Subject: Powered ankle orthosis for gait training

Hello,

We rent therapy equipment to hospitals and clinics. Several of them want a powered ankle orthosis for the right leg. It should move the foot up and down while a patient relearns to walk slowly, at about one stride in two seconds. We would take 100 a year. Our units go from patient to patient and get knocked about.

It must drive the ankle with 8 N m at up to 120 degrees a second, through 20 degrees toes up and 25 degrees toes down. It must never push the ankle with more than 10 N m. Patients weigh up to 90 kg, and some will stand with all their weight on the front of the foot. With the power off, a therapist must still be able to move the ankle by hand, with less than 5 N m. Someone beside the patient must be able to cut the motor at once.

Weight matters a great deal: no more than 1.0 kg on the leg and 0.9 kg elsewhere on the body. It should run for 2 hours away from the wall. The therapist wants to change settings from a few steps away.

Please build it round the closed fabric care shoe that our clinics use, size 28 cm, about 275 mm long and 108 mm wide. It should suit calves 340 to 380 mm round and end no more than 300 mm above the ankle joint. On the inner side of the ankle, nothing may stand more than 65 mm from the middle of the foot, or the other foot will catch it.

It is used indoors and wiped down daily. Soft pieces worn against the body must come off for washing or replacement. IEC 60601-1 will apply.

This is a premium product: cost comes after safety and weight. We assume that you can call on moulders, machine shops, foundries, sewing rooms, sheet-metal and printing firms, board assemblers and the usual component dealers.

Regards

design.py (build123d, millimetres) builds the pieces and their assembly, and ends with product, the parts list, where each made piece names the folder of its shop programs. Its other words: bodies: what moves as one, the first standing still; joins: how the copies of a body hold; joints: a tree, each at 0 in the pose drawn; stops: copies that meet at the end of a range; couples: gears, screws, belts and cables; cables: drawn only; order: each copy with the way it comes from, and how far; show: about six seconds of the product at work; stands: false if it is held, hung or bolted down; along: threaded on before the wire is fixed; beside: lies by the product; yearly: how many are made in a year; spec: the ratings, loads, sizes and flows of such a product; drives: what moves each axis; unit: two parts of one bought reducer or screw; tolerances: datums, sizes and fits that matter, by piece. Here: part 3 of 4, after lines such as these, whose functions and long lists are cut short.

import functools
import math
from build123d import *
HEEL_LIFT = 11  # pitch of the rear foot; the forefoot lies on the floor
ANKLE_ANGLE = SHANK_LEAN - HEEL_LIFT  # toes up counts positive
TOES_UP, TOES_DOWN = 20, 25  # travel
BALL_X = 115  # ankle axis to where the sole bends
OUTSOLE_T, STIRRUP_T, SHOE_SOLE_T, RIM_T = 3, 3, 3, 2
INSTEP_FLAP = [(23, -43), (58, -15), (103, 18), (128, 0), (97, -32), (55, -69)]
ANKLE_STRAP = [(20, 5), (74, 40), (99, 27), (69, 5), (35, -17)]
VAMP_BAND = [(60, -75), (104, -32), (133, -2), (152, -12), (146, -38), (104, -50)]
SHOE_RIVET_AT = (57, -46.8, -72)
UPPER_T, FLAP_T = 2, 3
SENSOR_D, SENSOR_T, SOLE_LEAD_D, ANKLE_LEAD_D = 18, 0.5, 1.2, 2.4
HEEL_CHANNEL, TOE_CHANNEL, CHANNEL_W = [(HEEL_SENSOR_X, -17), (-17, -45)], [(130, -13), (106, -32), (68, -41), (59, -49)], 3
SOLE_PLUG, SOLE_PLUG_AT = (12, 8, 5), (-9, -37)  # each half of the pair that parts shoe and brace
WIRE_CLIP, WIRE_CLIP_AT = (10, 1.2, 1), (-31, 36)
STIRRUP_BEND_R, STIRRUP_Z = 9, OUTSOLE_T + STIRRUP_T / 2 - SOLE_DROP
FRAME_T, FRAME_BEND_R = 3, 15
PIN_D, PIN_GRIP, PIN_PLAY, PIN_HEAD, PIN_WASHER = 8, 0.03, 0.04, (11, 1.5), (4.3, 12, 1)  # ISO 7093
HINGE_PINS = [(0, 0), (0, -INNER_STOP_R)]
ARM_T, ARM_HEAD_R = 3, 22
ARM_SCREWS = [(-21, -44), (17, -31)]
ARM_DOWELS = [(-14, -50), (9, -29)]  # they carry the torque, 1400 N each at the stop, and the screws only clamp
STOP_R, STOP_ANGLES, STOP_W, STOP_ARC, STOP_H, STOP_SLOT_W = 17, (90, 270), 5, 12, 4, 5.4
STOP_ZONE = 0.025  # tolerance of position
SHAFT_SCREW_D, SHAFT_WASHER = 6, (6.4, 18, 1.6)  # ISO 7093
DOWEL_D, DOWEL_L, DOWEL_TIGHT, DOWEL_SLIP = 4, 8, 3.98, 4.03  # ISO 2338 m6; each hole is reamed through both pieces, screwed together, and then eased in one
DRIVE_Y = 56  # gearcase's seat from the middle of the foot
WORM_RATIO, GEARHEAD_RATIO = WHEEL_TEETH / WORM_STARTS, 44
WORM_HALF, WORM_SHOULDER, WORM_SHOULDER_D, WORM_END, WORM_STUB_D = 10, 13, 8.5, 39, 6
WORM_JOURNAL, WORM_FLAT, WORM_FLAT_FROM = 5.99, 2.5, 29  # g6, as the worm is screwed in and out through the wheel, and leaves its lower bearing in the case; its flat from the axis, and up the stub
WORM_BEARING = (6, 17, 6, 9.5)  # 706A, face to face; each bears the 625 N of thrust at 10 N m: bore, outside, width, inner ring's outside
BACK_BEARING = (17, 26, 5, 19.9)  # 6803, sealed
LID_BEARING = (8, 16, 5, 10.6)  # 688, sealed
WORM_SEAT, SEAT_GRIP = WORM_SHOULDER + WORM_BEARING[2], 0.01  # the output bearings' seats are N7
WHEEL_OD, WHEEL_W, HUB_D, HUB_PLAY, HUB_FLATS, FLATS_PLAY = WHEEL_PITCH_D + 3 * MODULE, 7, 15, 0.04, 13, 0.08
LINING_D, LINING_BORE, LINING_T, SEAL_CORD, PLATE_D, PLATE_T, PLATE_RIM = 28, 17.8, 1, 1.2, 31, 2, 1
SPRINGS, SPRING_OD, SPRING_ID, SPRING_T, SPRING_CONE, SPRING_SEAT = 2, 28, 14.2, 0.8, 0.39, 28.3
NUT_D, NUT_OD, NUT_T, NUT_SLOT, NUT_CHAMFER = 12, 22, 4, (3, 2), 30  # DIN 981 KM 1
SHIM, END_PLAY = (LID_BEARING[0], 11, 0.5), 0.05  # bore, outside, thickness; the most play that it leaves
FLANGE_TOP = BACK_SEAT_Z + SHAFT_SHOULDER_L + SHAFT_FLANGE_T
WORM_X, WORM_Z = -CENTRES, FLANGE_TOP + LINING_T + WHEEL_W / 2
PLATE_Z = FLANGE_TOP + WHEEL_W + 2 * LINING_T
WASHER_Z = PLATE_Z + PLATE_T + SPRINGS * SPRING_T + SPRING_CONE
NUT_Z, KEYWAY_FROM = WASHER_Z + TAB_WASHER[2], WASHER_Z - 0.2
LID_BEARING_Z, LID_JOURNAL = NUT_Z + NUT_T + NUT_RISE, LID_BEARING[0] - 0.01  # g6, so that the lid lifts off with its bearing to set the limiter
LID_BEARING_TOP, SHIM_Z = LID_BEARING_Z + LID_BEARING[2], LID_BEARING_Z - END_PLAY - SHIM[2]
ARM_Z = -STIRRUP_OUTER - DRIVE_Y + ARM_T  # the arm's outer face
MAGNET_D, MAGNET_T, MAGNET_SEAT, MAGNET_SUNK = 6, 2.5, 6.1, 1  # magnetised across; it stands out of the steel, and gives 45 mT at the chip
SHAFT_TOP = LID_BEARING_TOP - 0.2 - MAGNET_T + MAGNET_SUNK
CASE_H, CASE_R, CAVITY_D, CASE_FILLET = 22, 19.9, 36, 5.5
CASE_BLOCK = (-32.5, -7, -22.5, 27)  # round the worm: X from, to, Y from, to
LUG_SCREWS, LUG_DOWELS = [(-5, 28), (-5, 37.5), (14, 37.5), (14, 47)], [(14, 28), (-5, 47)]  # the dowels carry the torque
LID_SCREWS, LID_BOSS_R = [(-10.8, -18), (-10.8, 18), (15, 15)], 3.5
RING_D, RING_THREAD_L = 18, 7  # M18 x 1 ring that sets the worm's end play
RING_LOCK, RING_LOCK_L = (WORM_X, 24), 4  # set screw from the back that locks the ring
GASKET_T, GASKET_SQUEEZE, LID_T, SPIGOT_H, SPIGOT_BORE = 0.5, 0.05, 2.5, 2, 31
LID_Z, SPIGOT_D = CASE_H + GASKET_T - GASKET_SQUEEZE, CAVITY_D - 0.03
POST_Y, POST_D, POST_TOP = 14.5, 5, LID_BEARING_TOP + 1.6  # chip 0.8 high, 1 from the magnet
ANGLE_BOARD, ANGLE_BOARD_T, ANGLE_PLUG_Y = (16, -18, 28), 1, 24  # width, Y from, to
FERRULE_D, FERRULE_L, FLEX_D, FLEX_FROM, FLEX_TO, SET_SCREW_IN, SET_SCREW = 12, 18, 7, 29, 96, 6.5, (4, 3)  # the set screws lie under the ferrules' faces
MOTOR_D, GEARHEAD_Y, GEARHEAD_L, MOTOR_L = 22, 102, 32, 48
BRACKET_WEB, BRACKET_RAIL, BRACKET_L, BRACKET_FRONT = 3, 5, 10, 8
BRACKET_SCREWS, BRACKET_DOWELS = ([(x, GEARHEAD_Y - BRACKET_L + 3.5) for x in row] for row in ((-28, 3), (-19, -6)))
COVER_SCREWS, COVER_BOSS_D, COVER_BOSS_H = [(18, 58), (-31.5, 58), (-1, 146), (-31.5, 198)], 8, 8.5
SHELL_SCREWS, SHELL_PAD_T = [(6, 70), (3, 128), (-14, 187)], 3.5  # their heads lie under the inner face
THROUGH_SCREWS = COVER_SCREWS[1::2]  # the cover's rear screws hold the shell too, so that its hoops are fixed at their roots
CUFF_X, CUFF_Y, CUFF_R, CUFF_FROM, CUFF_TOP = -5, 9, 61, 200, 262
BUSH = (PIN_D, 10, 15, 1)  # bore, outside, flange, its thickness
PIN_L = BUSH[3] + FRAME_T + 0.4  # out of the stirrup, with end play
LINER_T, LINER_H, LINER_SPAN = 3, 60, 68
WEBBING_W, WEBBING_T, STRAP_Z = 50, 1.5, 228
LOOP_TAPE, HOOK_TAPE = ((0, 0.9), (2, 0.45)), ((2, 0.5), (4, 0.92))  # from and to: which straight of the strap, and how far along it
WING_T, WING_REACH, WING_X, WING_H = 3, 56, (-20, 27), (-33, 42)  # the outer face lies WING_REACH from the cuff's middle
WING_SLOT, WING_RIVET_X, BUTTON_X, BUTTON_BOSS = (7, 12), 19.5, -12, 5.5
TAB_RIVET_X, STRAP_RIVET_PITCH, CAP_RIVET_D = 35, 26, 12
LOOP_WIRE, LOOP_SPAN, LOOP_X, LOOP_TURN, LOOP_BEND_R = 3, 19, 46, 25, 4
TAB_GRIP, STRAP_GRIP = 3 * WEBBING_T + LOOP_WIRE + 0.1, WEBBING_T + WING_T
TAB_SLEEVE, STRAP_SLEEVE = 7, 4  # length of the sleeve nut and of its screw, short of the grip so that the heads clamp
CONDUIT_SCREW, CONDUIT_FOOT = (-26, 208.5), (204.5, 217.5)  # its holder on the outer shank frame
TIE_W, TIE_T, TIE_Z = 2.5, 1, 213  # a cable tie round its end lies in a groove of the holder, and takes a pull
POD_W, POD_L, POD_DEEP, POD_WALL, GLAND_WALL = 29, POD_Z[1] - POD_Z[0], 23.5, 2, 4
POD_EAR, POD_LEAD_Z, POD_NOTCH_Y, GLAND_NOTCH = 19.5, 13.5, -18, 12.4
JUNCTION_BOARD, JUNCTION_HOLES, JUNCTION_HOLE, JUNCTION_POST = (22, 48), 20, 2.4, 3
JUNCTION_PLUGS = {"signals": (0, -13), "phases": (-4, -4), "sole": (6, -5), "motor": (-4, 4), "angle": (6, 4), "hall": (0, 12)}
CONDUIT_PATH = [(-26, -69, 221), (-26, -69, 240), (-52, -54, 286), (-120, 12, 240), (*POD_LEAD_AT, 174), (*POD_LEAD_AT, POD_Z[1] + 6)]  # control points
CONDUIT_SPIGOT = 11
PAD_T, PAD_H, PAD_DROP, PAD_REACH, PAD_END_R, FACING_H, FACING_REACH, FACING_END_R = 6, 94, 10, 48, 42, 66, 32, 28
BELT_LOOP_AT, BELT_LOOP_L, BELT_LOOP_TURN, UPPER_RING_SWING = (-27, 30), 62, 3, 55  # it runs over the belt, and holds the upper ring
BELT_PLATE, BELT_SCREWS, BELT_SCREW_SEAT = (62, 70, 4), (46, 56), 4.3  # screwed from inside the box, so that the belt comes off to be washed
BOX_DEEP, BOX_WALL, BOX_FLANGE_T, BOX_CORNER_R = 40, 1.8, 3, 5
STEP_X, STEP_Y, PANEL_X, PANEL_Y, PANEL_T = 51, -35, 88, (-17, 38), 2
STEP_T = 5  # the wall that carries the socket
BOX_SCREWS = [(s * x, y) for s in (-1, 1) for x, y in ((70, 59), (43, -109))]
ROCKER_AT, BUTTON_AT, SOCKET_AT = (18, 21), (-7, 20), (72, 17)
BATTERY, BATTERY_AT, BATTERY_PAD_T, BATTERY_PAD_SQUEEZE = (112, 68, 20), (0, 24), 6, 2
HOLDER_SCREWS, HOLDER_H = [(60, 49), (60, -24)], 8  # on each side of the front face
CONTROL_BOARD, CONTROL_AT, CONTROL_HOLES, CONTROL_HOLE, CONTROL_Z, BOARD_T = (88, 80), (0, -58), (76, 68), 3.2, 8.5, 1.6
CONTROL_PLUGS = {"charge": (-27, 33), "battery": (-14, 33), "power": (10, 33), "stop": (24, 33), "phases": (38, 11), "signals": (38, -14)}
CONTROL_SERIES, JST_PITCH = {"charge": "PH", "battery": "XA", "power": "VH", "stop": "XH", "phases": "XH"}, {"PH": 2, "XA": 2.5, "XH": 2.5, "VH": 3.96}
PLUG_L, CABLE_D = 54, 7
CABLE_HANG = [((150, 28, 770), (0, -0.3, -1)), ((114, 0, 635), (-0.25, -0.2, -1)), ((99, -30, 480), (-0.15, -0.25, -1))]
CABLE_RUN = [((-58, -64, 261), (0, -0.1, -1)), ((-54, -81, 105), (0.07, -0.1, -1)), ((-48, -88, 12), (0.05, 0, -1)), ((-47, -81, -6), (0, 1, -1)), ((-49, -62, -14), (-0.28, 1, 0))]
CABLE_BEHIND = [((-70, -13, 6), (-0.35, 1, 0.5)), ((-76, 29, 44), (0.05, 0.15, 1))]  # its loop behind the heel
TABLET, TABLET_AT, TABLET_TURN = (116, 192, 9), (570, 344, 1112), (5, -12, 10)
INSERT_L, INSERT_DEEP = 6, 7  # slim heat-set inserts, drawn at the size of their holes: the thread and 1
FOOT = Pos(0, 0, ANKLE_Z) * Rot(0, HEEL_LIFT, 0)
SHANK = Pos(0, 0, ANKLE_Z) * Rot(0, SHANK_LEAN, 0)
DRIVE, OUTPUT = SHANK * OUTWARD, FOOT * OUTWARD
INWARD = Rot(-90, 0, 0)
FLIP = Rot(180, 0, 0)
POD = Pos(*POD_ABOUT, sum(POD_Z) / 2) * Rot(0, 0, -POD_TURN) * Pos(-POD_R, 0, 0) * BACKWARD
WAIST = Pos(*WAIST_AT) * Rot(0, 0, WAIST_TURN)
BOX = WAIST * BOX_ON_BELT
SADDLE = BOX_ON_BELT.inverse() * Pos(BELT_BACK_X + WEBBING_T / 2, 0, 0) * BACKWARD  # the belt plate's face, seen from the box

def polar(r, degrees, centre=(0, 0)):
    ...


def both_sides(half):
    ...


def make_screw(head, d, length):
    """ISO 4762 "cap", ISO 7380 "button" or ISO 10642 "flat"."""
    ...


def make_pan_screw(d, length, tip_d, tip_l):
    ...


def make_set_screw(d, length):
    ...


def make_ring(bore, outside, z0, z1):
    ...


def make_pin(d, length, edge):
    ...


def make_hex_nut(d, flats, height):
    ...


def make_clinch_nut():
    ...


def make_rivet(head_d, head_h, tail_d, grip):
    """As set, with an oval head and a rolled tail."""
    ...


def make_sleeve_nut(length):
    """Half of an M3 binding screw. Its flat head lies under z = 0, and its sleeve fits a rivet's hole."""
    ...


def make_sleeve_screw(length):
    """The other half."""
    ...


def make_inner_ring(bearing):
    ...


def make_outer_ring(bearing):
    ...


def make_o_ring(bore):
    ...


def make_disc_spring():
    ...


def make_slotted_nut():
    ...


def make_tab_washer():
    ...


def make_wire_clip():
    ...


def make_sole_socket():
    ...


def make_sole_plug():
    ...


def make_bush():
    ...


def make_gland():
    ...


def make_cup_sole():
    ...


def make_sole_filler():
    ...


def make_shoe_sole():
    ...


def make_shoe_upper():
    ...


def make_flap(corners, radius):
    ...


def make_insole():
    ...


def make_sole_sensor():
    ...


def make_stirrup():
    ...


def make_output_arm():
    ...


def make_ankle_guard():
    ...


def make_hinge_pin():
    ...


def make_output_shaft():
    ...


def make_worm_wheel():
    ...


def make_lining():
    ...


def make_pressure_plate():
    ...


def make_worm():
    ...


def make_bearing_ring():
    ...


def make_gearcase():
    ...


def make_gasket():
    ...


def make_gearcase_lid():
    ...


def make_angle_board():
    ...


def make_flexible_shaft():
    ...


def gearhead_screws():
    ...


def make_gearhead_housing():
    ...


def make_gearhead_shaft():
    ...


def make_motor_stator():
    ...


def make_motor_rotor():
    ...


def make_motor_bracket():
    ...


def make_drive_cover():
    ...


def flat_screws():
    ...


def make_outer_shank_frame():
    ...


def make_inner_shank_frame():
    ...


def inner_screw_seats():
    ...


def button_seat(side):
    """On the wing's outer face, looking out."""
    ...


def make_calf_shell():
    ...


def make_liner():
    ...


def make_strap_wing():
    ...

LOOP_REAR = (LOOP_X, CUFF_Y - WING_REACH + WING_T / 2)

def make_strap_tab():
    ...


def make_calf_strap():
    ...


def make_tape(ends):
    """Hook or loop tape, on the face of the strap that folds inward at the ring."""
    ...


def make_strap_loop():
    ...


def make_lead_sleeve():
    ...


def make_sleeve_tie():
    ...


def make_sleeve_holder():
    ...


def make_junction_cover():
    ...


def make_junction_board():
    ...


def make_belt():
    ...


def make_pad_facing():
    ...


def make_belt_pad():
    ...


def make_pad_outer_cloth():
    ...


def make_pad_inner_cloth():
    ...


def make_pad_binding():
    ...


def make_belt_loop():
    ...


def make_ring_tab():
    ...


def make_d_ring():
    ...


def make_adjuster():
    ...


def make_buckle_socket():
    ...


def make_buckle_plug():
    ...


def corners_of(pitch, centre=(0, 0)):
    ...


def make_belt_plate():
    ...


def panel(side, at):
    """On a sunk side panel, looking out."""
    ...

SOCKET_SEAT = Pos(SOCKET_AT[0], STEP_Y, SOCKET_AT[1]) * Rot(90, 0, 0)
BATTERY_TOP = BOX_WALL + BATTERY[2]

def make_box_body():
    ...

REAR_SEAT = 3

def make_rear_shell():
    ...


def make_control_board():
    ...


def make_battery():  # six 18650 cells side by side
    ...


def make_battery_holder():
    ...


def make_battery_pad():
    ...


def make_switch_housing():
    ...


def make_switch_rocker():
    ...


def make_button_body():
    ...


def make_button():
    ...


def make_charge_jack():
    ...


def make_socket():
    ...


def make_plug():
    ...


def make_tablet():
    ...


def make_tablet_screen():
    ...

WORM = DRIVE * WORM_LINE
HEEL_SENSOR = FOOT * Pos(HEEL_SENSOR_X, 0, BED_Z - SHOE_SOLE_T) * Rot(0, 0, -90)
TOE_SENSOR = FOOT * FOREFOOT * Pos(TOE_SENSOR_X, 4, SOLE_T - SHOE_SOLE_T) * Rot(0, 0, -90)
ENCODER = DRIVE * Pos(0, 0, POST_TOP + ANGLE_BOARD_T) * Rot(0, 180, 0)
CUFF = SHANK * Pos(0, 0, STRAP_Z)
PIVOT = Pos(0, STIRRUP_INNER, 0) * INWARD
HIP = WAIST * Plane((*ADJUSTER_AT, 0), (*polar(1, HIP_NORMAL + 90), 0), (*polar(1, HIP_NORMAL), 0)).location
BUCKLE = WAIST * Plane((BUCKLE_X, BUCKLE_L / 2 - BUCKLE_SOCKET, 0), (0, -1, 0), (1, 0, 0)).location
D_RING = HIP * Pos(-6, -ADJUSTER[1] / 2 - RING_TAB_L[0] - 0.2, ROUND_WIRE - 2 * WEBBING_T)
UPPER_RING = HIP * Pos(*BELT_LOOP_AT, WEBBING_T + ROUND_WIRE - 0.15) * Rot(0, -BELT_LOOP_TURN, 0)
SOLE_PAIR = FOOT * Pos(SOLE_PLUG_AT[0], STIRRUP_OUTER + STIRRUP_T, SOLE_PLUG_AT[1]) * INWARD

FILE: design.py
SHANK_CLIP = SHANK * Pos(WIRE_CLIP_AT[0], FRAME_T - DRIVE_Y, WIRE_CLIP_AT[1]) * INWARD
GLAND = SHANK * POD * Pos(0, -POD_L / 2, POD_LEAD_Z) * Rot(90, 0, 0)
JUNCTION = SHANK * POD * Pos(0, 3, JUNCTION_POST)
CONTROL = BOX * Pos(*CONTROL_AT, CONTROL_Z)
TABLET_PLACE = Pos(*TABLET_AT) * Rot(0, 0, TABLET_TURN[2]) * Rot(*TABLET_TURN[:2], 0)

if __name__ == "__main__":
    flat_screw, clinch_nut, insert = make_screw("flat", 3, 8), make_clinch_nut(), make_ring(3, 4, -INSERT_L, 0)
    button_m4, button_m3, cap_m2, arm_screw = make_screw("button", 4, 8), make_screw("button", 3, 6), make_screw("cap", 2, 6), make_screw("button", 4, 6)
    button_rivet, dowel, o_ring = make_rivet(CAP_RIVET_D, 2.5, 8, BUTTON_BOSS + WING_T), make_pin(DOWEL_D, DOWEL_L, 0.4), make_o_ring(LINING_D)
    tab_nut, tab_screw, strap_nut, strap_screw = make_sleeve_nut(TAB_SLEEVE), make_sleeve_screw(TAB_SLEEVE), make_sleeve_nut(STRAP_SLEEVE), make_sleeve_screw(STRAP_SLEEVE)
    worm_inner, worm_outer, lining, wing, sensor, set_screw = make_inner_ring(WORM_BEARING), make_outer_ring(WORM_BEARING), make_lining(), make_strap_wing(), make_sole_sensor(), make_set_screw(*SET_SCREW)
    lid_screw, board_screw, shell_screw, tapping_screw, insert_m4 = make_screw("cap", 2.5, 8), make_pan_screw(2, 4, 1.5, 0.25), make_screw("flat", 4, 10), make_pan_screw(2.2, 6.5, 0.4, 1.8), make_ring(4, 5, -INSERT_L, 0)
    belt_ring, hub_ring, arm_dowel, through_screw = make_d_ring(), make_o_ring(HUB_D), make_pin(DOWEL_D, STIRRUP_T + ARM_T, 0.4), make_screw("flat", 3, 12)
    hinge_pin, pin_washer = make_hinge_pin(), make_ring(*PIN_WASHER[:2], 0, PIN_WASHER[2])
    rear_screw, disc_spring, plate_insert, holder = make_screw("button", 3, 8), make_disc_spring(), make_ring(3, 4, -BELT_PLATE[2], 0), make_battery_holder()
    assembly = Compound(children=[
        FOOT * make_cup_sole(),  # Cup sole-1
        FOOT * make_sole_filler(),  # Sole filler-1
        FOOT * make_shoe_sole(),  # Shoe sole-1
        FOOT * make_shoe_upper(),  # Shoe upper-1
        FOOT * make_flap(VAMP_BAND, 2),  # Vamp band-1
        FOOT * Pos(*SHOE_RIVET_AT) * Rot(90, 0, 0) * make_rivet(6, 1.2, 6, UPPER_T),  # Shoe rivet-1
        FOOT * make_flap(INSTEP_FLAP, 8),  # Instep flap-1
        FOOT * make_flap(ANKLE_STRAP, 11),  # Ankle strap-1
        FOOT * make_insole(),  # Insole-1
        HEEL_SENSOR * sensor,  # Sole pressure sensor-1
        TOE_SENSOR * sensor,  # Sole pressure sensor-2
        FOOT * make_stirrup(),  # Stirrup-1
        SOLE_PAIR * make_sole_socket(),  # Sole socket-1
        SOLE_PAIR * make_sole_plug(),  # Sole plug-1
        *[DRIVE * Pos(x, y, 0) * clinch_nut for x, y in SHELL_SCREWS],  # Clinch nut
        OUTPUT * Pos(0, 0, ARM_Z - ARM_T) * make_output_arm(),  # Output arm-1
        OUTPUT * Pos(*ARM_SCREWS[0], ARM_Z) * arm_screw,  # Rear arm screw, thread lock-1
        OUTPUT * Pos(*ARM_SCREWS[1], ARM_Z) * arm_screw,  # Front arm screw, thread lock-1
        *[OUTPUT * Pos(x, z, ARM_Z - ARM_T - STIRRUP_T) * arm_dowel for x, z in ARM_DOWELS],  # Arm dowel
        *[FOOT * Pos(x, 0, z) * PIVOT * hinge_pin for x, z in HINGE_PINS],  # Hinge pin
        *[FOOT * Pos(x, PIN_L, z) * PIVOT * pin_washer for x, z in HINGE_PINS],  # Pin washer
        *[FOOT * Pos(x, PIN_L + PIN_WASHER[2], z) * PIVOT * button_m4 for x, z in HINGE_PINS],  # Pin screw, thread lock
        OUTPUT * make_output_shaft(),  # Output shaft-1
        OUTPUT * Pos(0, 0, ARM_Z - ARM_T - SHAFT_WASHER[2]) * make_ring(*SHAFT_WASHER[:2], 0, SHAFT_WASHER[2]),  # Shaft washer-1
        OUTPUT * Pos(0, 0, ARM_Z - ARM_T - SHAFT_WASHER[2]) * FLIP * make_screw("button", SHAFT_SCREW_D, 10),  # Shaft screw, thread lock-1
        OUTPUT * Pos(0, 0, ARM_Z - ARM_T) * FLIP * make_ankle_guard(),  # Ankle guard-1
        *[OUTPUT * Pos(0, 0, z) * lining for z in (FLANGE_TOP, PLATE_Z - LINING_T)],  # Friction lining
        *[OUTPUT * Pos(0, 0, z) * o_ring for z in (FLANGE_TOP + LINING_T / 2, PLATE_Z - LINING_T / 2)],  # Lining seal
        *[OUTPUT * Pos(0, 0, z) * hub_ring for z in (FLANGE_TOP + LINING_T / 2, PLATE_Z - LINING_T / 2)],  # Hub seal
        DRIVE * Pos(0, 0, WORM_Z) * make_worm_wheel(),  # Worm wheel-1
        OUTPUT * Pos(0, 0, PLATE_Z) * Rot(0, 0, 30) * make_pressure_plate(),  # Pressure plate-1
        *[OUTPUT * Pos(0, 0, PLATE_Z + PLATE_T + k * SPRING_T) * disc_spring for k in range(SPRINGS)],  # Disc spring
        OUTPUT * Pos(0, 0, WASHER_Z) * make_tab_washer(),  # Tab washer-1
        OUTPUT * Pos(0, 0, NUT_Z) * make_slotted_nut(),  # Limiter nut-1
        OUTPUT * Pos(0, 0, SHIM_Z) * make_ring(*SHIM[:2], 0, SHIM[2]),  # Bearing shim-1
        OUTPUT * Pos(0, 0, SHAFT_TOP - MAGNET_SUNK) * make_pin(MAGNET_D, MAGNET_T, 0.2),  # Encoder magnet-1
        OUTPUT * make_inner_ring(BACK_BEARING),  # Back bearing inner ring-1
        DRIVE * make_outer_ring(BACK_BEARING),  # Back bearing outer ring-1
        OUTPUT * Pos(0, 0, LID_BEARING_Z) * make_inner_ring(LID_BEARING),  # Lid bearing inner ring-1
        DRIVE * Pos(0, 0, LID_BEARING_Z) * make_outer_ring(LID_BEARING),  # Lid bearing outer ring-1
        DRIVE * make_gearcase(),  # Gearcase-1
        *[DRIVE * Pos(x, y, -FRAME_T) * dowel for x, y in LUG_DOWELS + BRACKET_DOWELS],  # Dowel
        DRIVE * Pos(0, 0, CASE_H) * make_gasket(),  # Lid gasket-1
        DRIVE * make_gearcase_lid(),  # Gearcase lid-1
        *[DRIVE * Pos(x, y, LID_Z + LID_T) * lid_screw for x, y in LID_SCREWS],  # Lid screw, thread lock

        ENCODER * make_angle_board(),  # Angle encoder board-1
        *[DRIVE * Pos(0, s * POST_Y, POST_TOP + ANGLE_BOARD_T) * board_screw for s in (-1, 1)],  # Encoder screw, thread lock
        WORM * make_worm(),  # Worm-1
        *[WORM * Pos(0, 0, z) * worm_inner for z in (-WORM_SEAT, WORM_SHOULDER)],  # Worm bearing inner ring
        *[WORM * Pos(0, 0, z) * worm_outer for z in (-WORM_SEAT, WORM_SHOULDER)],  # Worm bearing outer ring
        WORM * make_bearing_ring(),  # Bearing ring, thread lock-1
        DRIVE * Pos(*RING_LOCK, WORM_Z - RING_D / 2 - RING_LOCK_L) * FLIP * make_set_screw(3, RING_LOCK_L),  # Ring set screw-1
        WORM * make_flexible_shaft(),  # Flexible shaft-1
        *[WORM * Pos(0, -WORM_FLAT - SET_SCREW[1], z) * Rot(90, 0, 0) * set_screw for z in (FLEX_FROM + SET_SCREW_IN, FLEX_TO - SET_SCREW_IN)],  # Set screw, thread lock
        WORM * make_gearhead_housing(),  # Gearhead housing-1
        WORM * make_gearhead_shaft(),  # Gearhead shaft-1
        WORM * make_motor_stator(),  # Motor stator-1
        WORM * make_motor_rotor(),  # Motor rotor-1
        WORM * make_motor_bracket(),  # Motor bracket-1
        *[WORM * Pos(x, y, GEARHEAD_Y - BRACKET_WEB) * FLIP * cap_m2 for x, y in gearhead_screws()],  # Gearhead screw, thread lock
        DRIVE * Pos(0, 0, -FRAME_T) * make_outer_shank_frame(),  # Outer shank frame-1
        *[DRIVE * Pos(x, y, -FRAME_T) * FLIP * flat_screw for x, y in flat_screws()],  # Flat screw, thread lock
        DRIVE * make_drive_cover(),  # Drive cover-1
        *[DRIVE * Pos(x, y, 0) * FLIP * insert for x, y in COVER_SCREWS],  # Insert
        *[SHANK * POD * Pos(s * POD_EAR, 0, 0) * insert for s in (-1, 1)],  # Insert
        *[CONTROL * Pos(x, y, 0) * insert for x, y in corners_of(CONTROL_HOLES)],  # Insert
        *[BOX * Pos(x, y, BOX_DEEP) * insert for x, y in BOX_SCREWS],  # Insert
        DRIVE * Pos(*CONDUIT_SCREW) * FLIP * insert,  # Insert
        SHANK * make_calf_shell(),  # Calf shell-1
        *[DRIVE * Pos(x, y, -FRAME_T - SHELL_PAD_T) * FLIP * shell_screw for x, y in SHELL_SCREWS],  # Shell screw, thread lock
        *[DRIVE * Pos(x, y, -FRAME_T - SHELL_PAD_T) * FLIP * through_screw for x, y in THROUGH_SCREWS],  # Through screw, thread lock
        SHANK * make_inner_shank_frame(),  # Inner shank frame-1
        SHANK * PIVOT * Pos(0, 0, BUSH[3]) * FLIP * make_bush(),  # Pivot bush-1
        *[SHANK * seat * insert_m4 for seat in inner_screw_seats()],  # Frame insert
        *[SHANK * seat * Pos(0, 0, FRAME_T) * button_m4 for seat in inner_screw_seats()],  # Frame screw, thread lock
        SHANK * Pos(0, 0, CUFF_TOP + 2 - LINER_H / 2) * make_liner(),  # Cuff liner-1
        *[CUFF * Pos(0, y, 0) * Rot(90, 0, 0) * wing for y in (CUFF_Y - WING_REACH + WING_T, CUFF_Y + WING_REACH)],  # Strap wing
        *[SHANK * button_seat(s) * Pos(0, 0, BUTTON_BOSS) * button_rivet for s in (-1, 1)],  # Wing rivet
        CUFF * make_strap_tab(),  # Strap tab-1
        *[CUFF * Pos(TAB_RIVET_X, CUFF_Y - WING_REACH - WEBBING_T, s * STRAP_RIVET_PITCH / 2) * Rot(90, 0, 0) * Pos(0, 0, -TAB_GRIP) * tab_nut for s in (-1, 1)],  # Tab nut
        *[CUFF * Pos(TAB_RIVET_X, CUFF_Y - WING_REACH - WEBBING_T, s * STRAP_RIVET_PITCH / 2) * Rot(90, 0, 0) * tab_screw for s in (-1, 1)],  # Tab screw
        CUFF * Pos(*LOOP_REAR, 0) * Rot(0, 0, LOOP_TURN) * Rot(90, 0, 0) * make_strap_loop(),  # Strap loop-1
        CUFF * make_calf_strap(),  # Calf strap-1
        CUFF * make_tape(LOOP_TAPE),  # Loop tape-1
        CUFF * make_tape(HOOK_TAPE),  # Hook tape-1
        *[CUFF * Pos(WING_RIVET_X, CUFF_Y + WING_REACH + WEBBING_T, s * STRAP_RIVET_PITCH / 2) * INWARD * Pos(0, 0, -STRAP_GRIP) * strap_nut for s in (-1, 1)],  # Strap nut
        *[CUFF * Pos(WING_RIVET_X, CUFF_Y + WING_REACH + WEBBING_T, s * STRAP_RIVET_PITCH / 2) * INWARD * strap_screw for s in (-1, 1)],  # Strap screw
        SHANK_CLIP * make_wire_clip(),  # Wire clip-1
        SHANK * make_lead_sleeve(),  # Lead sleeve-1
        SHANK * Pos(*CONDUIT_PATH[0][:2], TIE_Z) * make_sleeve_tie(),  # Sleeve tie-1
        DRIVE * Pos(*CONDUIT_SCREW) * make_sleeve_holder(),  # Sleeve holder-1
        SHANK * POD * make_junction_cover(),  # Junction cover-1
        *[SHANK * POD * Pos(s * POD_EAR, 0, 3) * rear_screw for s in (-1, 1)],  # Cover screw
        *[BOX * Pos(x, y, BOX_DEEP + REAR_SEAT) * rear_screw for x, y in BOX_SCREWS],  # Cover screw
        *[BOX * SADDLE * Pos(x, y, BELT_SCREW_SEAT) * rear_screw for x, y in corners_of(BELT_SCREWS)],  # Cover screw
        JUNCTION * make_junction_board(),  # Junction board-1
        *[JUNCTION * Pos(0, s * JUNCTION_HOLES, BOARD_T) * tapping_screw for s in (-1, 1)],  # Junction screw
        GLAND * make_gland(),  # Cable gland-1
        GLAND * Pos(0, 0, -GLAND_WALL) * FLIP * make_hex_nut(12, 15, 2.8),  # Gland nut-1
        WAIST * make_belt(),  # Belt-1
        WAIST * Pos(0, 0, -2) * make_pad_facing(),  # Pad facing-1
        WAIST * Pos(0, 0, -PAD_DROP) * make_belt_pad(),  # Belt pad-1
        WAIST * Pos(0, 0, -PAD_DROP) * make_pad_outer_cloth(),  # Pad outer cloth-1
        WAIST * Pos(0, 0, -PAD_DROP) * make_pad_inner_cloth(),  # Pad inner cloth-1
        WAIST * Pos(0, 0, -PAD_DROP) * make_pad_binding(),  # Pad binding-1
        HIP * Pos(0, 0, WEBBING_T / 2) * make_adjuster(),  # Belt adjuster-1
        D_RING * Rot(0, 90, 0) * make_ring_tab(),  # Ring tab-1
        UPPER_RING * Rot(0, 90, 0) * make_belt_loop(),  # Belt loop-1
        *[place * belt_ring for place in (D_RING * Rot(-6, 0, 0), UPPER_RING * Rot(-UPPER_RING_SWING, 0, 0))],  # Belt ring
        BUCKLE * make_buckle_socket(),  # Buckle socket-1
        BUCKLE * make_buckle_plug(),  # Buckle plug-1
        BOX * SADDLE * make_belt_plate(),  # Belt plate-1
        *[BOX * SADDLE * Pos(x, y, 0) * plate_insert for x, y in corners_of(BELT_SCREWS)],  # Plate insert
        BOX * make_box_body(),  # Box body-1
        BOX * Pos(0, 0, BOX_DEEP) * make_rear_shell(),  # Rear shell-1
        CONTROL * make_control_board(),  # Control board-1
        *[CONTROL * Pos(x, y, BOARD_T) * button_m3 for x, y in corners_of(CONTROL_HOLES)],  # Board screw
        BOX * Pos(*BATTERY_AT, BOX_WALL) * make_battery(),  # Battery-1
        *[BOX * place * holder for place in (Pos(0, 0, BOX_WALL), Pos(0, 0, BOX_WALL + HOLDER_H) * Rot(0, 180, 0))],  # Battery holder
        *[BOX * Pos(x, y, 0) * FLIP * tapping_screw for x, y in both_sides(HOLDER_SCREWS)],  # Holder screw
        BOX * Pos(*BATTERY_AT, BATTERY_TOP) * make_battery_pad(),  # Battery pad-1
        BOX * panel(1, ROCKER_AT) * make_switch_housing(),  # Power switch-1
        BOX * panel(1, ROCKER_AT) * Pos(0, 0, 1) * Rot(0, 10, 0) * make_switch_rocker(),  # Power switch rocker-1
        BOX * panel(1, BUTTON_AT) * make_button_body(),  # Stop button body-1
        BOX * panel(1, BUTTON_AT) * make_button(),  # Stop button-1
        BOX * panel(1, BUTTON_AT) * Pos(0, 0, -PANEL_T) * FLIP * make_hex_nut(12, 14, 3),  # Stop button nut-1
        BOX * panel(-1, ROCKER_AT) * make_charge_jack(),  # Charge jack-1
        BOX * panel(-1, ROCKER_AT) * Pos(0, 0, -PANEL_T) * FLIP * make_hex_nut(8, 11, 2),  # Jack nut-1
        BOX * SOCKET_SEAT * make_socket(),  # Cable socket-1
        BOX * SOCKET_SEAT * Pos(0, 0, -STEP_T) * FLIP * make_hex_nut(14, 17, 2.5),  # Socket nut, thread lock-1
        BOX * SOCKET_SEAT * make_plug(),  # Cable plug-1
        TABLET_PLACE * make_tablet(),  # Tablet-1
        TABLET_PLACE * make_tablet_screen(),  # Tablet screen-1
    ])


FIXED = "foot and waist"
GEAR_MOTOR = "brushless gear motor 22 mm, 18 V 50 W, 45 mN m at 10600 rpm and 3.3 A, Hall sensors, planetary gearbox 44:1, 6 mm shaft"
SHOE = "closed fabric care shoe, 28 cm, with hook-and-loop flaps and a thin EVA sole"
WORM_BEARING_NAME, SOLE_PAIR_NAME = "angular contact ball bearing 706A, 6 x 17 x 6, 30 degrees", "in-line plug and socket, 4 poles, keyed, latching, 1 A"
BUCKLE_NAME, TABLET_NAME = "side-release buckle 50 mm, acetal, black", "tablet 7 inch, Bluetooth"
SWITCH_NAME, BUTTON_NAME = "snap-in on/off rocker switch, black, 21 x 15, two tabs, 30 V DC 6 A", "panel push button 12 mm, latching, raised, 5 A"
JACK_NAME, SOCKET_NAME = "DC barrel socket, panel 5.5 x 2.1, M8, 30 V 2 A", "circular panel socket, 12 contacts, keyed, 14 mm hole, 5 A"
TAB_SCREW_NAME, STRAP_SCREW_NAME = (f"binding screw M3 with sleeve nut 4 x {length}, heads 10 and 9, nylon patch, nickel" for length in (TAB_SLEEVE, STRAP_SLEEVE))


def point(place, *at):
    return list((place * Pos(*at)).position)


def way(place, *along):
    return list((place * Pos(*along)).position - place.position)


def copies(name, first, last):
    return [f"{name}-{k}" for k in range(first, last + 1)]


def one(*names):
    return [f"{name}-1" for name in names]


def made(folder, material, finish, **more):
    return {"folder": folder, "material": material, "finish": finish, **more}


def bought(name, material, finish, grams, **more):
    return {"bought": name, "material": material, "finish": finish, "grams": grams, **more}


def thread(male, d, pitch, start, end):
    return {"male": male, "d": d, "pitch": pitch, "from": list(start), "to": list(end)}


def stop_ends(ends, width, z):
    """The round ends of a lug or a slot, each held to its place."""
    return [{"at": [*polar(STOP_R, a), z], "d": width, "size": [-0.01, 0.01], "position": STOP_ZONE} for pair in ends for a in pair]


def put(names, place=None, along=(0, 0, 1), travel=30, **more):
    step = {"put": [names] if isinstance(names, str) else names, **more}
    return {**step, "from": way(place, *along), "travel": travel} if place else step


def lead(d, finish, *stations):
    """Stations are (body, frame, point, direction)."""
    return {"d": d, "finish": finish, "through": [[body, point(place, *at), way(place, *Vector(along).normalized())] for body, place, at, along in stations]}


UP, DOWN, WORLD = (0, 0, 1), (0, 0, -1), Location()


def on(body, place, *stations):
    return [(body, place, at, along) for at, along in stations]


def into(body, board, at, shift=0, height=4):
    """The end of a lead in an upright plug."""
    return body, board, (at[0] + shift, at[1], BOARD_T + height), DOWN


def through_conduit(aside):
    path, side = Edge.make_bezier(*CONDUIT_PATH), Vector(2, 1).normalized() * aside
    spigots = Vector(0, 0, CONDUIT_SPIGOT)
    inside = [(path @ (k / 10), path % (k / 10)) for k in range(11)]
    return on("shank", SHANK, *[(tuple(at + side), along) for at, along in [(path @ 0 - spigots, UP), *inside, (path @ 1 - spigots, DOWN)]])


def sensor_lead(sensor, aside, channel, *beside_shoe):
    """Along its channel under the shoe, and up between shoe and stirrup to the socket."""
    stations = []
    for a, b in zip(channel, channel[1:]):
        start, end = (Vector(x, y, STIRRUP_Z + max(x - BALL_X, 0) * math.tan(math.radians(HEEL_LIFT))) for x, y in (a, b))
        stations += [(tuple(start + (end - start) * share), tuple(end - start)) for share in (0.35, 0.7)]
    return lead(SOLE_LEAD_D, "black rubber", (FIXED, sensor, (SENSOR_D - 2, 0, 0), (1, 0, -0.4)), *on(FIXED, FOOT, *stations, *beside_shoe), (FIXED, SOLE_PAIR, (SOLE_PLUG[0], aside, SOLE_PLUG[2] / 2), (-1, 0, 0)))


def ankle_lead():
    """It crosses the ankle in a bow that is long enough for toes up."""
    in_clip = [((0, s * WIRE_CLIP[0] / 2, WIRE_CLIP[1] + ANKLE_LEAD_D / 2), (0, -1, 0)) for s in (1, -1)]
    return lead(ANKLE_LEAD_D, "black rubber", (FIXED, SOLE_PAIR, (-SOLE_PLUG[0] / 2 - 2, 0, SOLE_PLUG[2] / 2), (-1, 0, 0)),
                ("shank", SHANK, (-36, -45, -12), (-0.25, 0, 1)), *on("shank", SHANK_CLIP, *in_clip),
                *on("shank", SHANK, ((-44, -46, 51), (-1, 0.7, 0.3)), ((-60, -29, 64), (-0.3, 0.7, 1)), ((-64, -10, 92), (-0.2, 0.7, 1))),
                *on("shank", SHANK * POD, ((POD_W / 2 + 1, POD_NOTCH_Y, 6), (-1, 0, 0.3)), ((8, -11, 12), (-0.3, 1, 0.3))),
                into("shank", JUNCTION, JUNCTION_PLUGS["sole"], height=3))


def box_pair(plug, ends, along, *between, pins=2):
    """A red and a black wire from two terminals to the outer pins of their plug on the control board."""
    row = JST_PITCH[CONTROL_SERIES[plug]] * (pins - 1)
    return [lead(1.6, colour, (FIXED, BOX, end, along), *[(FIXED, BOX, (x, y, z + 1.8 * s), heading) for (x, y, z), heading in between], into(FIXED, CONTROL, CONTROL_PLUGS[plug], row / 2 * s))
            for end, s, colour in zip(ends, (1, -1), ("red plastic", "black plastic"))]


BLACK, RED, WEBBING, CLOTH = "#18181a paint", "#c8222e paint", "#1c1c1e fabric", "#27272b fabric"

product = {
    "name": "Powered ankle orthosis, a worn gait assist exoskeleton robot",
    "yearly": 100,
    "pieces": {
        "Cup sole": bought("cup sole for a 28 cm brace shoe, microcellular rubber", "rubber", "#343436 rubber", 60),
        "Sole filler": made("sole_filler", "foam", "dark grey foam"),
        "Shoe sole": bought(SHOE, "foam", "#343436 rubber", 14),
        "Shoe upper": bought(SHOE, "fabric", CLOTH, 42),
        "Vamp band": bought(SHOE, "fabric", CLOTH, 4),
        "Shoe rivet": bought(SHOE, "brass", "nickel", 0.5),
        "Instep flap": bought(SHOE, "fabric", CLOTH, 12),
        "Ankle strap": bought(SHOE, "fabric", CLOTH, 6),
        "Insole": made("insole", "foam", "dark grey foam"),
        "Sole pressure sensor": bought("film pressure sensor, force-sensing resistor 18 mm with solder tabs, 3.3 V", "PET", "grey plastic", 0.3),
        "Stirrup": made("stirrup", "wear steel 450 HB", "#2c2e2c paint"),
        "Sole socket": bought(SOLE_PAIR_NAME, "pa66", "black plastic", 0.6),
        "Sole plug": bought(SOLE_PAIR_NAME, "pa66", "black plastic", 0.5),
        "Clinch nut": {"bought": "CLINCH M4"},
        "Output arm": made("output_arm", "alloy steel 42CrMo4", "#303033 paint"),
        "Rear arm screw, thread lock": {"bought": "ISO7380 M4x6", "finish": "stainless steel"},
        "Front arm screw, thread lock": {"bought": "ISO7380 M4x6", "finish": "blackened steel"},
        "Arm dowel": {"bought": "ISO2338 4x6", "finish": "blackened steel"},
        "Hinge pin": made("hinge_pin", "stainless steel 420", "stainless steel"),
        "Pin washer": bought("large washer ISO 7093 M4, 4.3 x 12 x 1", "stainless steel 304", "stainless steel", 0.8),
        "Pin screw, thread lock": {"bought": "ISO7380 M4x8"},
        "Output shaft": made("output_shaft", "alloy steel 42CrMo4", "blackened steel"),
        "Shaft washer": bought("large washer ISO 7093 M6, 6.4 x 18 x 1.6", "stainless steel 304", "stainless steel", 2.8),
        "Shaft screw, thread lock": {"bought": "ISO7380 M6x10"},
        "Ankle guard": made("ankle_guard", "PA12", "#202022 plastic"),
        "Friction lining": bought("dry friction lining for torque limiters, 28 x 17.8 x 1, resin-bonded, asbestos-free", "phenolic friction material", "brown plastic", 0.7),
        "Lining seal": {"bought": "ORING 28x1.2"},
        "Hub seal": {"bought": "ORING 15x1.2"},
        "Worm wheel": bought("throated worm wheel, module 1, 32 teeth, for a right-hand worm with 3 starts on 12 mm, face 7, bore 15 H7", "phosphor bronze", "bronze", 40),
        "Pressure plate": made("pressure_plate", "alloy steel 42CrMo4", "steel"),
        "Disc spring": bought("disc spring 28 x 14.2 x 0.8, series C of DIN 2093, 1.8 high when free", "spring steel 51CrV4", "blackened steel", 2.9),
        "Tab washer": bought("tab washer DIN 5406 MB 1, 12 x 25 x 1", "steel", "steel", 2, set=True),
        "Limiter nut": bought("slotted lock nut DIN 981 KM 1, M12x1, 22 x 4", "steel", "steel", 7, threads=[thread(False, NUT_D, 1, (0, 0, 0), (0, 0, NUT_T))]),
        "Bearing shim": bought("shim ring for a bearing's inner ring, 8 x 11 x 0.5, picked from a set of 0.1 to 1 in steps of 0.05", "steel", "steel", 0.2),
        "Encoder magnet": {"bought": "MAGNET 6x2.5"},
        "Back bearing inner ring": {"bought": "BEARING 6803"},
        "Back bearing outer ring": {"bought": "BEARING 6803"},
        "Lid bearing inner ring": {"bought": "BEARING 688"},
        "Lid bearing outer ring": {"bought": "BEARING 688"},
        "Gearcase": made("gearcase", "aluminium 7075-T6", "aluminium", threads=[thread(False, RING_D, 1, (WORM_X, CASE_BLOCK[3], WORM_Z), (WORM_X, CASE_BLOCK[3] - RING_THREAD_L, WORM_Z))]),
        "Dowel": {"bought": "ISO2338 4x8"},
        "Lid gasket": made("lid_gasket", "card", "green card"),  # grease-proof gasket paper
        "Gearcase lid": made("gearcase_lid", "aluminium 6061-T6", "aluminium"),
        "Lid screw, thread lock": {"bought": "ISO4762 M2.5x8"},
        "Angle encoder board": made("angle_board", "FR4", "green plastic"),
        "Encoder screw, thread lock": {"bought": "ISO7045 M2x4"},
        "Worm": made("worm", "case-hardening steel 16MnCr5", "steel"),
        "Worm bearing inner ring": bought(WORM_BEARING_NAME, "bearing steel 100Cr6", "steel", 1.8),
        "Worm bearing outer ring": bought(WORM_BEARING_NAME, "bearing steel 100Cr6", "steel", 4.7),
        "Bearing ring, thread lock": made("bearing_ring", "aluminium 7075-T6", "aluminium", threads=[thread(True, RING_D, 1, (0, 0, CASE_BLOCK[3]), (0, 0, WORM_SEAT + 3))]),
        "Ring set screw": {"bought": "ISO4026 M3x4"},
        "Flexible shaft": bought("flexible shaft 7 mm, two-way, 67 long, ferrules bored 6, 2.5 N m", "steel", "steel", 29, threads=[thread(False, SET_SCREW[0], 0.7, (0, -FERRULE_D / 2, z), (0, -WORM_FLAT, z)) for z in (FLEX_FROM + SET_SCREW_IN, FLEX_TO - SET_SCREW_IN)]),
        "Set screw, thread lock": {"bought": "ISO4026 M4x3"},
        "Gearhead housing": bought(GEAR_MOTOR, "steel", "steel", 40, threads=[thread(False, 2, 0.4, (x, y, GEARHEAD_Y), (x, y, GEARHEAD_Y + 4)) for x, y in gearhead_screws()]),
        "Gearhead shaft": bought(GEAR_MOTOR, "steel", "steel", 26),
        "Motor stator": bought(GEAR_MOTOR, "steel", "blackened steel", 84),
        "Motor rotor": bought(GEAR_MOTOR, "steel", "steel", 26),
        "Motor bracket": made("motor_bracket", "aluminium 6061-T6", "aluminium"),
        "Gearhead screw, thread lock": {"bought": "ISO4762 M2x6"},
        "Outer shank frame": made("outer_shank_frame", "aluminium 7075-T6", "#1e1e20 anodised"),
        "Flat screw, thread lock": {"bought": "ISO10642 M3x8"},
        "Drive cover": made("drive_cover", "PA12", RED),
        "Insert": {"bought": "INSERT M3x6"},
        "Calf shell": made("calf_shell", "PA12", "#232426 paint"),
        "Shell screw, thread lock": {"bought": "ISO10642 M4x10"},
        "Through screw, thread lock": {"bought": "ISO10642 M3x12"},
        "Inner shank frame": made("inner_shank_frame", "aluminium 7075-T6", "#1e1e20 anodised"),
        "Pivot bush": bought("flanged plain bush 8 x 10 x 4, flange 15, plastic", "filled pa6 with solid lubricant", "dark grey plastic", 0.3),
        "Frame insert": {"bought": "INSERT M4x6"},
        "Frame screw, thread lock": {"bought": "ISO7380 M4x8"},
        "Cuff liner": made("cuff_liner", "foam", "#9dbbe0 foam"),
        "Strap wing": made("strap_wing", "PP", "#8fb4e3 plastic"),
        "Wing rivet": bought("cap rivet 4 x 11, head 12, black", "brass", BLACK, 1.6, set=True),
        "Strap tab": made("strap_tab", "fabric", WEBBING),
        "Tab nut": bought(TAB_SCREW_NAME, "brass", "nickel", 0.8, threads=[thread(False, 3, 0.5, (0, 0, 0), (0, 0, TAB_SLEEVE))]),
        "Tab screw": bought(TAB_SCREW_NAME, "brass", "nickel", 1.1, threads=[thread(True, 3, 0.5, (0, 0, 0), (0, 0, -TAB_SLEEVE))]),
        "Strap loop": made("strap_loop", "stainless spring steel 301", "stainless steel"),
        "Calf strap": made("calf_strap", "fabric", WEBBING),
        "Loop tape": bought("loop tape 50 mm, sew-on, black, 117 long", "fabric", WEBBING, 1.8),
        "Hook tape": bought("hook tape 50 mm, sew-on, black, 113 long", "fabric", WEBBING, 1.8),
        "Strap nut": bought(STRAP_SCREW_NAME, "brass", "nickel", 0.6, threads=[thread(False, 3, 0.5, (0, 0, 0), (0, 0, STRAP_SLEEVE))]),
        "Strap screw": bought(STRAP_SCREW_NAME, "brass", "nickel", 0.9, threads=[thread(True, 3, 0.5, (0, 0, 0), (0, 0, -STRAP_SLEEVE))]),
        "Wire clip": bought("self-adhesive wire clip 10 x 10, nylon, black", "pa66", "black plastic", 0.2),
        "Lead sleeve": bought("slit cable sleeve 10 x 7, 200 long, EPDM rubber, black", "rubber EPDM", "#202022 rubber", 9),
        "Sleeve tie": bought("cable tie 2.5 x 100, nylon, black", "pa66", "black plastic", 0.2, flexible=True),
        "Sleeve holder": made("sleeve_holder", "PA12", "#202022 plastic"),
        "Junction cover": made("junction_cover", "PA12", "#202022 plastic"),
        "Cover screw": {"bought": "ISO7380 M3x8", "finish": "blackened steel"},
        "Junction board": made("junction_board", "FR4", "green plastic"),
        "Junction screw": {"bought": "TAPPING 2.2x6.5"},
        "Cable gland": {"bought": "GLAND M12", "finish": "black plastic"},
        "Gland nut": bought("hex lock nut M12x1.5, 15 across flats, 2.8 high", "brass", "nickel", 2, threads=[thread(False, 12, 1.5, (0, 0, 0), (0, 0, 2.8))]),
        "Belt": made("belt", "fabric", WEBBING),
        "Pad facing": made("pad_facing", "fabric", CLOTH),
        "Belt pad": made("belt_pad", "foam", "#2b2b2e foam"),
        "Pad outer cloth": made("pad_outer_cloth", "fabric", CLOTH),
        "Pad inner cloth": made("pad_inner_cloth", "fabric", CLOTH),
        "Pad binding": bought("binding tape 20 mm, black, 1.4 m", "fabric", WEBBING, 6),
        "Belt loop": made("belt_loop", "fabric", WEBBING),
        "Belt adjuster": bought("tri-glide adjuster 50 mm, acetal, black", "pom", "black plastic", 5),
        "Ring tab": made("ring_tab", "fabric", WEBBING),
        "Belt ring": bought("steel ring, D-shaped, for 20 mm webbing, 3 mm wire", "stainless steel 304", "stainless steel", 4),
        "Buckle socket": bought(BUCKLE_NAME, "pom", "black plastic", 12.2),
        "Buckle plug": bought(BUCKLE_NAME, "pom", "black plastic", 10.8),
        "Belt plate": made("belt_plate", "PA12", "black plastic"),
        "Plate insert": {"bought": "INSERT M3x4"},
        "Box body": made("box_body", "PA12", BLACK),
        "Rear shell": made("rear_shell", "PA12", RED),
        "Control board": made("control_board", "FR4", "green plastic"),
        "Board screw": {"bought": "ISO7380 M3x6"},
        "Battery": bought("lithium-ion battery pack 6S1P 21.6 V 2 Ah, with protection board and thermistor", "lithium cells", "blue plastic", 285),
        "Battery holder": made("battery_holder", "PA12", "black plastic"),
        "Holder screw": {"bought": "TAPPING 2.2x6.5"},
        "Battery pad": made("battery_pad", "foam", "dark grey foam"),
        "Power switch": bought(SWITCH_NAME, "pa66", "black plastic", 3),
        "Power switch rocker": bought(SWITCH_NAME, "pa66", "black plastic", 1),
        "Stop button body": bought(BUTTON_NAME, "pa66", "black plastic", 4, threads=[thread(True, 12, 0.75, (0, 0, 0), (0, 0, -12))]),
        "Stop button": bought(BUTTON_NAME, "pa66", "black plastic", 0.5),
        "Stop button nut": bought(BUTTON_NAME, "nickel brass", "nickel", 1.1, threads=[thread(False, 12, 0.75, (0, 0, 0), (0, 0, 3))]),
        "Charge jack": bought(JACK_NAME, "brass", "nickel", 3, threads=[thread(True, 8, 1, (0, 0, 0), (0, 0, -8))]),
        "Jack nut": bought("hex lock nut M8x1, 11 across flats, 2 high", "brass", "nickel", 0.9, threads=[thread(False, 8, 1, (0, 0, 0), (0, 0, 2))]),
        "Cable socket": bought(SOCKET_NAME, "brass", "nickel", 10, threads=[thread(True, 14, 1, (0, 0, 0), (0, 0, -8)), thread(True, 14, 1, (0, 0, 1.5), (0, 0, 8))]),
        "Socket nut, thread lock": bought("hex lock nut M14x1, 17 across flats, 2.5 high", "brass", "nickel", 2, threads=[thread(False, 14, 1, (0, 0, 0), (0, 0, 2.5))]),
        "Cable plug": bought("circular cable plug, 12 contacts, keyed, metal shell with a clamp for the screen, 7 mm cable, 5 A", "brass", "nickel", 24, threads=[thread(False, 14, 1, (0, 0, 2.5), (0, 0, 8))]),
        "Tablet": bought(TABLET_NAME, "PC", "white plastic", 230),
        "Tablet screen": bought(TABLET_NAME, "glass", "black plastic", 50),
    },
    "bodies": {
        FIXED: one("Cup sole"),
        "shank": [
            *one("Gearcase", "Lid gasket", "Gearcase lid", "Angle encoder board", "Back bearing outer ring", "Lid bearing outer ring", "Bearing ring, thread lock", "Ring set screw"),
            *one("Gearhead housing", "Motor stator", "Motor bracket", "Outer shank frame", "Drive cover", "Calf shell", "Inner shank frame", "Pivot bush", "Cuff liner", "Wire clip"),
            *one("Strap tab", "Strap loop", "Calf strap", "Loop tape", "Hook tape", "Lead sleeve", "Sleeve tie", "Sleeve holder", "Junction cover", "Junction board", "Cable gland", "Gland nut"),
            *copies("Dowel", 1, 4), *copies("Flat screw, thread lock", 1, 9), *copies("Insert", 1, 6), "Insert-15",
            *[c for name in ("Clinch nut", "Lid screw, thread lock", "Gearhead screw, thread lock", "Shell screw, thread lock") for c in copies(name, 1, 3)],
            *[c for name in ("Encoder screw, thread lock", "Worm bearing outer ring", "Through screw, thread lock", "Frame insert", "Frame screw, thread lock", "Strap wing", "Wing rivet", "Tab nut", "Tab screw", "Strap nut", "Strap screw", "Cover screw", "Junction screw") for c in copies(name, 1, 2)],
        ],
        "worm": [*one("Worm", "Flexible shaft", "Gearhead shaft"), *copies("Worm bearing inner ring", 1, 2), *copies("Set screw, thread lock", 1, 2)],
        "rotor": one("Motor rotor"),
        "rocker": one("Power switch rocker"),
        "button": one("Stop button"),
    },
    "joins": [
        *[[c, "Cup sole-1", "glue"] for c in one("Sole filler", "Stirrup")], *[[c, "Shoe sole-1", "glue"] for c in one("Sole filler", "Stirrup")],
        # held by tape that peels off, so that they can be changed
        ["Insole-1", "Shoe sole-1", "glue"], ["Cuff liner-1", "Calf shell-1", "glue"], ["Ankle guard-1", "Output arm-1", "glue"],
        *[[c, "Sole filler-1", "glue"] for c in copies("Sole pressure sensor", 1, 2)],
        *[[c, "Outer shank frame-1", "press"] for c in copies("Clinch nut", 1, 3)],
        # the knurled inserts are melted in
        *[[f"Insert-{k + 1}", f"{host}-1", "press"] for k, host in enumerate(["Drive cover"] * 4 + ["Calf shell"] * 2 + ["Box body"] * 8 + ["Sleeve holder"])],
        *[[c, "Calf shell-1", "press"] for c in copies("Frame insert", 1, 2)],
        *[[c, "Belt plate-1", "press"] for c in copies("Plate insert", 1, 4)],
        ["Encoder magnet-1", "Output shaft-1", "glue"], ["Back bearing inner ring-1", "Output shaft-1", "press"], ["Output arm-1", "Output shaft-1", "press"],
        ["Back bearing outer ring-1", "Gearcase-1", "press"], ["Lid bearing outer ring-1", "Gearcase lid-1", "press"],
        *[[f"Dowel-{k + 1}", f"{host}-1", "press"] for k, host in enumerate(["Gearcase"] * 2 + ["Motor bracket"] * 2)],
        *[[c, "Stirrup-1", "press"] for c in copies("Arm dowel", 1, 2) + copies("Hinge pin", 1, 2)],
        ["Worm bearing inner ring-2", "Worm-1", "glue"],  # retaining compound; the lower bearing is a dry slip fit, which the ring's preload holds
        ["Pivot bush-1", "Inner shank frame-1", "press"],
        ["Sleeve tie-1", "Lead sleeve-1", "tie"],
        ["Sole socket-1", "Stirrup-1", "glue"], ["Wire clip-1", "Outer shank frame-1", "glue"],
        # each of these rivets is set in its own cap, and is drawn as one piece with it
        *[[f"Wing rivet-{k}", f"Strap wing-{k}", "stake"] for k in (1, 2)],
        ["Strap tab-1", "Strap wing-1", "tie"], ["Strap loop-1", "Strap tab-1", "tie"],  # the tab is folded round both, and screwed to itself
        ["Loop tape-1", "Calf strap-1", "sew"], ["Hook tape-1", "Calf strap-1", "sew"],
        *[[c, "Belt pad-1", "glue"] for c in one("Pad outer cloth", "Pad inner cloth")],
        *[[c, "Pad binding-1", "sew"] for c in one("Pad outer cloth", "Pad inner cloth")],
        ["Pad facing-1", "Pad outer cloth-1", "sew"], ["Belt-1", "Pad facing-1", "sew"], ["Ring tab-1", "Pad facing-1", "sew"],
        ["Belt loop-1", "Belt-1", "sew"],
        ["Belt ring-1", "Ring tab-1", "tie"], ["Belt ring-2", "Belt loop-1", "tie"],  # each hangs in a sewn fold
        ["Buckle socket-1", "Belt-1", "sew"],  # the belt is sewn to itself round the socket's bar
        ["Buckle plug-1", "Belt-1", "linked"],  # the belt locks on the plug's bars by friction, and the buckle is drawn shut
        ["Battery pad-1", "Battery-1", "glue"], ["Power switch-1", "Box body-1", "snap"],
    ],
    "joints": [
        {"name": "ankle", "type": "hinge", "on": FIXED, "moves": "shank", "at": point(DRIVE, 0, 0, 0), "axis": [0, 1, 0], "range": [-TOES_DOWN - ANKLE_ANGLE, TOES_UP - ANKLE_ANGLE]},
        {"name": "worm", "type": "hinge", "on": "shank", "moves": "worm", "at": point(WORM, 0, 0, 0), "axis": way(WORM, *UP)},
        {"name": "rotor", "type": "hinge", "on": "shank", "moves": "rotor", "at": point(WORM, 0, 0, GEARHEAD_Y + GEARHEAD_L + MOTOR_L / 2), "axis": way(WORM, *UP)},
        {"name": "power", "type": "hinge", "on": FIXED, "moves": "rocker", "at": point(BOX * panel(1, ROCKER_AT), 0, 0, 1), "axis": way(BOX * panel(1, ROCKER_AT), 0, 1, 0), "range": [-20, 0]},
        {"name": "stop", "type": "slide", "on": FIXED, "moves": "button", "at": point(BOX * panel(1, BUTTON_AT), 0, 0, 1.5), "axis": way(BOX * panel(1, BUTTON_AT), *DOWN), "range": [0, 1.5]},
    ],
    "stops": [{"joint": "ankle", "at": end - ANKLE_ANGLE, "between": pair} for end in (-TOES_DOWN, TOES_UP) for pair in (["Gearcase-1", "Output arm-1"], ["Inner shank frame-1", "Hinge pin-2"])],
    "couples": [
        {"follows": "worm", "drive": "ankle", "ratio": WORM_RATIO, "between": ["Worm-1", "Worm wheel-1"]},
        {"follows": "rotor", "drive": "worm", "ratio": GEARHEAD_RATIO, "between": ["Motor rotor-1", "Gearhead shaft-1"], "unit": True},
    ],
    # 8 N m takes 41 mN m and 3 A through 469:1 (gearhead 75 %, worm 56 % at friction 0.17), and the motor then reaches 10600 rpm on 18 V, of which it needs 9400; the limiter slips at 3.4 A
    "drives": [{"joint": "ankle", "by": ["Motor stator-1", "Motor rotor-1"], "rated": 8, "peak": 10, "speed": 120, "brake": False}],

    # Supply: the 21.6 V pack (5 A, own protection) feeds the control board through a 4 A fuse and the rocker switch.
    # Charging: 28 V from the jack, through the board's charger (25.2 V, 0.2 A), which reads the pack's thermistor; while it is plugged in the driver is off.
    # Motor rail, 21.6 V: through the latching stop button to the three-phase driver (8 A), which limits the current to 3.8 A for moments and 3 A for longer, and the ankle to 120 degrees/s; three cores of the main cable, junction board, motor lead.
    # Logic rail, 3.3 V 0.5 A: from the step-down converter, for the processor with its radio and, by two cores, the leg's sensors.
    # Inputs, on seven more cores, screened and filtered: three Hall sensors (motor lead), the angle encoder (angle lead), heel and toe sensors (sole plug, ankle lead), and a loop that tells a lost cable.
    # Plugs on the control board, no two alike: battery XA 3, rocker VH 2, stop button XH 2, jack PH 2, phases XH 3, signals GH 10.
    # Each lead on the leg, and each from the socket, is a bundle of cores drawn as one
    "cables": [
        lead(CABLE_D, "black rubber", (FIXED, BOX * SOCKET_SEAT, (0, 0, PLUG_L - 14), UP), (FIXED, BOX * SOCKET_SEAT, (0, 0, PLUG_L + 4), UP), *on(FIXED, WORLD, *CABLE_HANG), *on("shank", SHANK, *CABLE_RUN, *CABLE_BEHIND), *on("shank", GLAND, ((0, 0, 22), DOWN), ((0, 0, -8), DOWN))),
        *[lead(2, "grey plastic", ("shank", GLAND, (aside, 0, -8), DOWN), into("shank", JUNCTION, JUNCTION_PLUGS[plug], height=2)) for plug, aside in (("phases", -1.2), ("signals", 1.2))],
        *[lead(d, "black rubber", ("shank", WORM, (aside, 0, GEARHEAD_Y + GEARHEAD_L + MOTOR_L), UP), *through_conduit(aside), into("shank", JUNCTION, JUNCTION_PLUGS[plug], height=1)) for plug, d, aside in (("motor", 2.4, -2.1), ("hall", 2, 0.2))],
        lead(1.8, "grey plastic", ("shank", ENCODER, (0, ANGLE_PLUG_Y + 2, ANGLE_BOARD_T + 1.5), (0, 1, 0)), *on("shank", DRIVE, ((2, 90, 22), (0, 1, 0)), ((-12, 176, 24), (-0.2, 1, 0))), *through_conduit(2.3), into("shank", JUNCTION, JUNCTION_PLUGS["angle"], height=2)),
        sensor_lead(HEEL_SENSOR, 1, HEEL_CHANNEL, ((-15, -47, -78), (0, -0.1, 1)), ((-9, -47, -63), (1, 0, 0.6)), ((6, -46.5, -54), (0.6, 0, 1)), ((10, -46.5, -44), (0, 0, 1))),
        sensor_lead(TOE_SENSOR, -1, TOE_CHANNEL, ((58.5, -50.5, -80), (0, 0, 1)), ((52, -47.6, -75), (-1, 0.2, 0.1)), ((28, -46.5, -66), (-1, 0, 1)), ((15, -46.5, -44), (-0.4, 0, 1))),
        ankle_lead(),
        *box_pair("battery", [(BATTERY_AT[0] - 24 + k, BATTERY_AT[1] - BATTERY[1] / 2, 18) for k in (3, -3)], (0, -1, 0.5), pins=3),
        lead(1.2, "white plastic", (FIXED, BOX, (BATTERY_AT[0] - 24, BATTERY_AT[1] - BATTERY[1] / 2, 18), (0, -1, 0.5)), into(FIXED, CONTROL, CONTROL_PLUGS["battery"])),  # thermistor
        *box_pair("power", [(PANEL_X - 19.5, ROCKER_AT[0] + k, ROCKER_AT[1]) for k in (0, 7)], (-1, 0, 0.3), ((57, 4, 30), (-0.2, -1, 0)), ((28, -16, 31), (-1, -0.2, 0))),
        *box_pair("stop", [(PANEL_X - 22.5, BUTTON_AT[0] + k, BUTTON_AT[1]) for k in (-2.5, 2.5)], (-1, 0, 0), ((56, -16, 23), (-1, -1, 0.2)), ((40, -21, 25), (-1, -0.1, 0))),
        *box_pair("charge", [(13 - PANEL_X, ROCKER_AT[0] + k, ROCKER_AT[1]) for k in (-1.5, 1.5)], (1, 0, 0.2), ((-66, 2, 27), (0.2, -1, 0)), ((-42, -19, 28), (1, -0.2, 0))),
        *[lead(2, "grey plastic", (FIXED, BOX * SOCKET_SEAT, (-2, aside, -12), DOWN), *on(FIXED, BOX, ((60, -17, 13 + aside), (-1, 0, 0)), ((43, -32, 22 + aside), (-0.4, -1, 0.3))), into(FIXED, CONTROL, CONTROL_PLUGS[plug])) for plug, aside in (("phases", -1.2), ("signals", 1.2))],
    ],
    "order": [
        {"group": "limiter", "steps": [
            put("Output shaft-1"),
            *[put(c, DRIVE, UP, 25) for c in ("Hub seal-1", "Friction lining-1", "Lining seal-1", "Worm wheel-1", "Hub seal-2", "Friction lining-2", "Lining seal-2", "Pressure plate-1", "Disc spring-1", "Disc spring-2", "Tab washer-1", "Limiter nut-1", "Encoder magnet-1")],
        ]},
        {"group": "lid", "steps": [put("Gearcase lid-1"), put(one("Lid bearing outer ring", "Lid bearing inner ring"), DRIVE, DOWN, 12)]},
        {"group": "gear motor", "steps": [
            put(one("Gearhead housing", "Gearhead shaft", "Motor stator", "Motor rotor")),
            put("Motor bracket-1", WORM, DOWN, 20),
            put(copies("Gearhead screw, thread lock", 1, 3), WORM, DOWN, 20),
            put(copies("Dowel", 3, 4), DRIVE, DOWN, 10),
        ]},
        {"group": "cover", "steps": [put("Drive cover-1"), put(copies("Insert", 1, 4), DRIVE, DOWN, 10)]},
        {"group": "holder", "steps": [put("Sleeve holder-1"), put("Insert-15", DRIVE, DOWN, 10)]},
        {"group": "sleeve", "steps": [put("Lead sleeve-1"), put("Sleeve tie-1", in_place="tied")]},
        {"group": "outer frame", "steps": [put("Outer shank frame-1"), put(copies("Clinch nut", 1, 3), DRIVE, UP, 10), put("Wire clip-1", DRIVE, DOWN, 10)]},
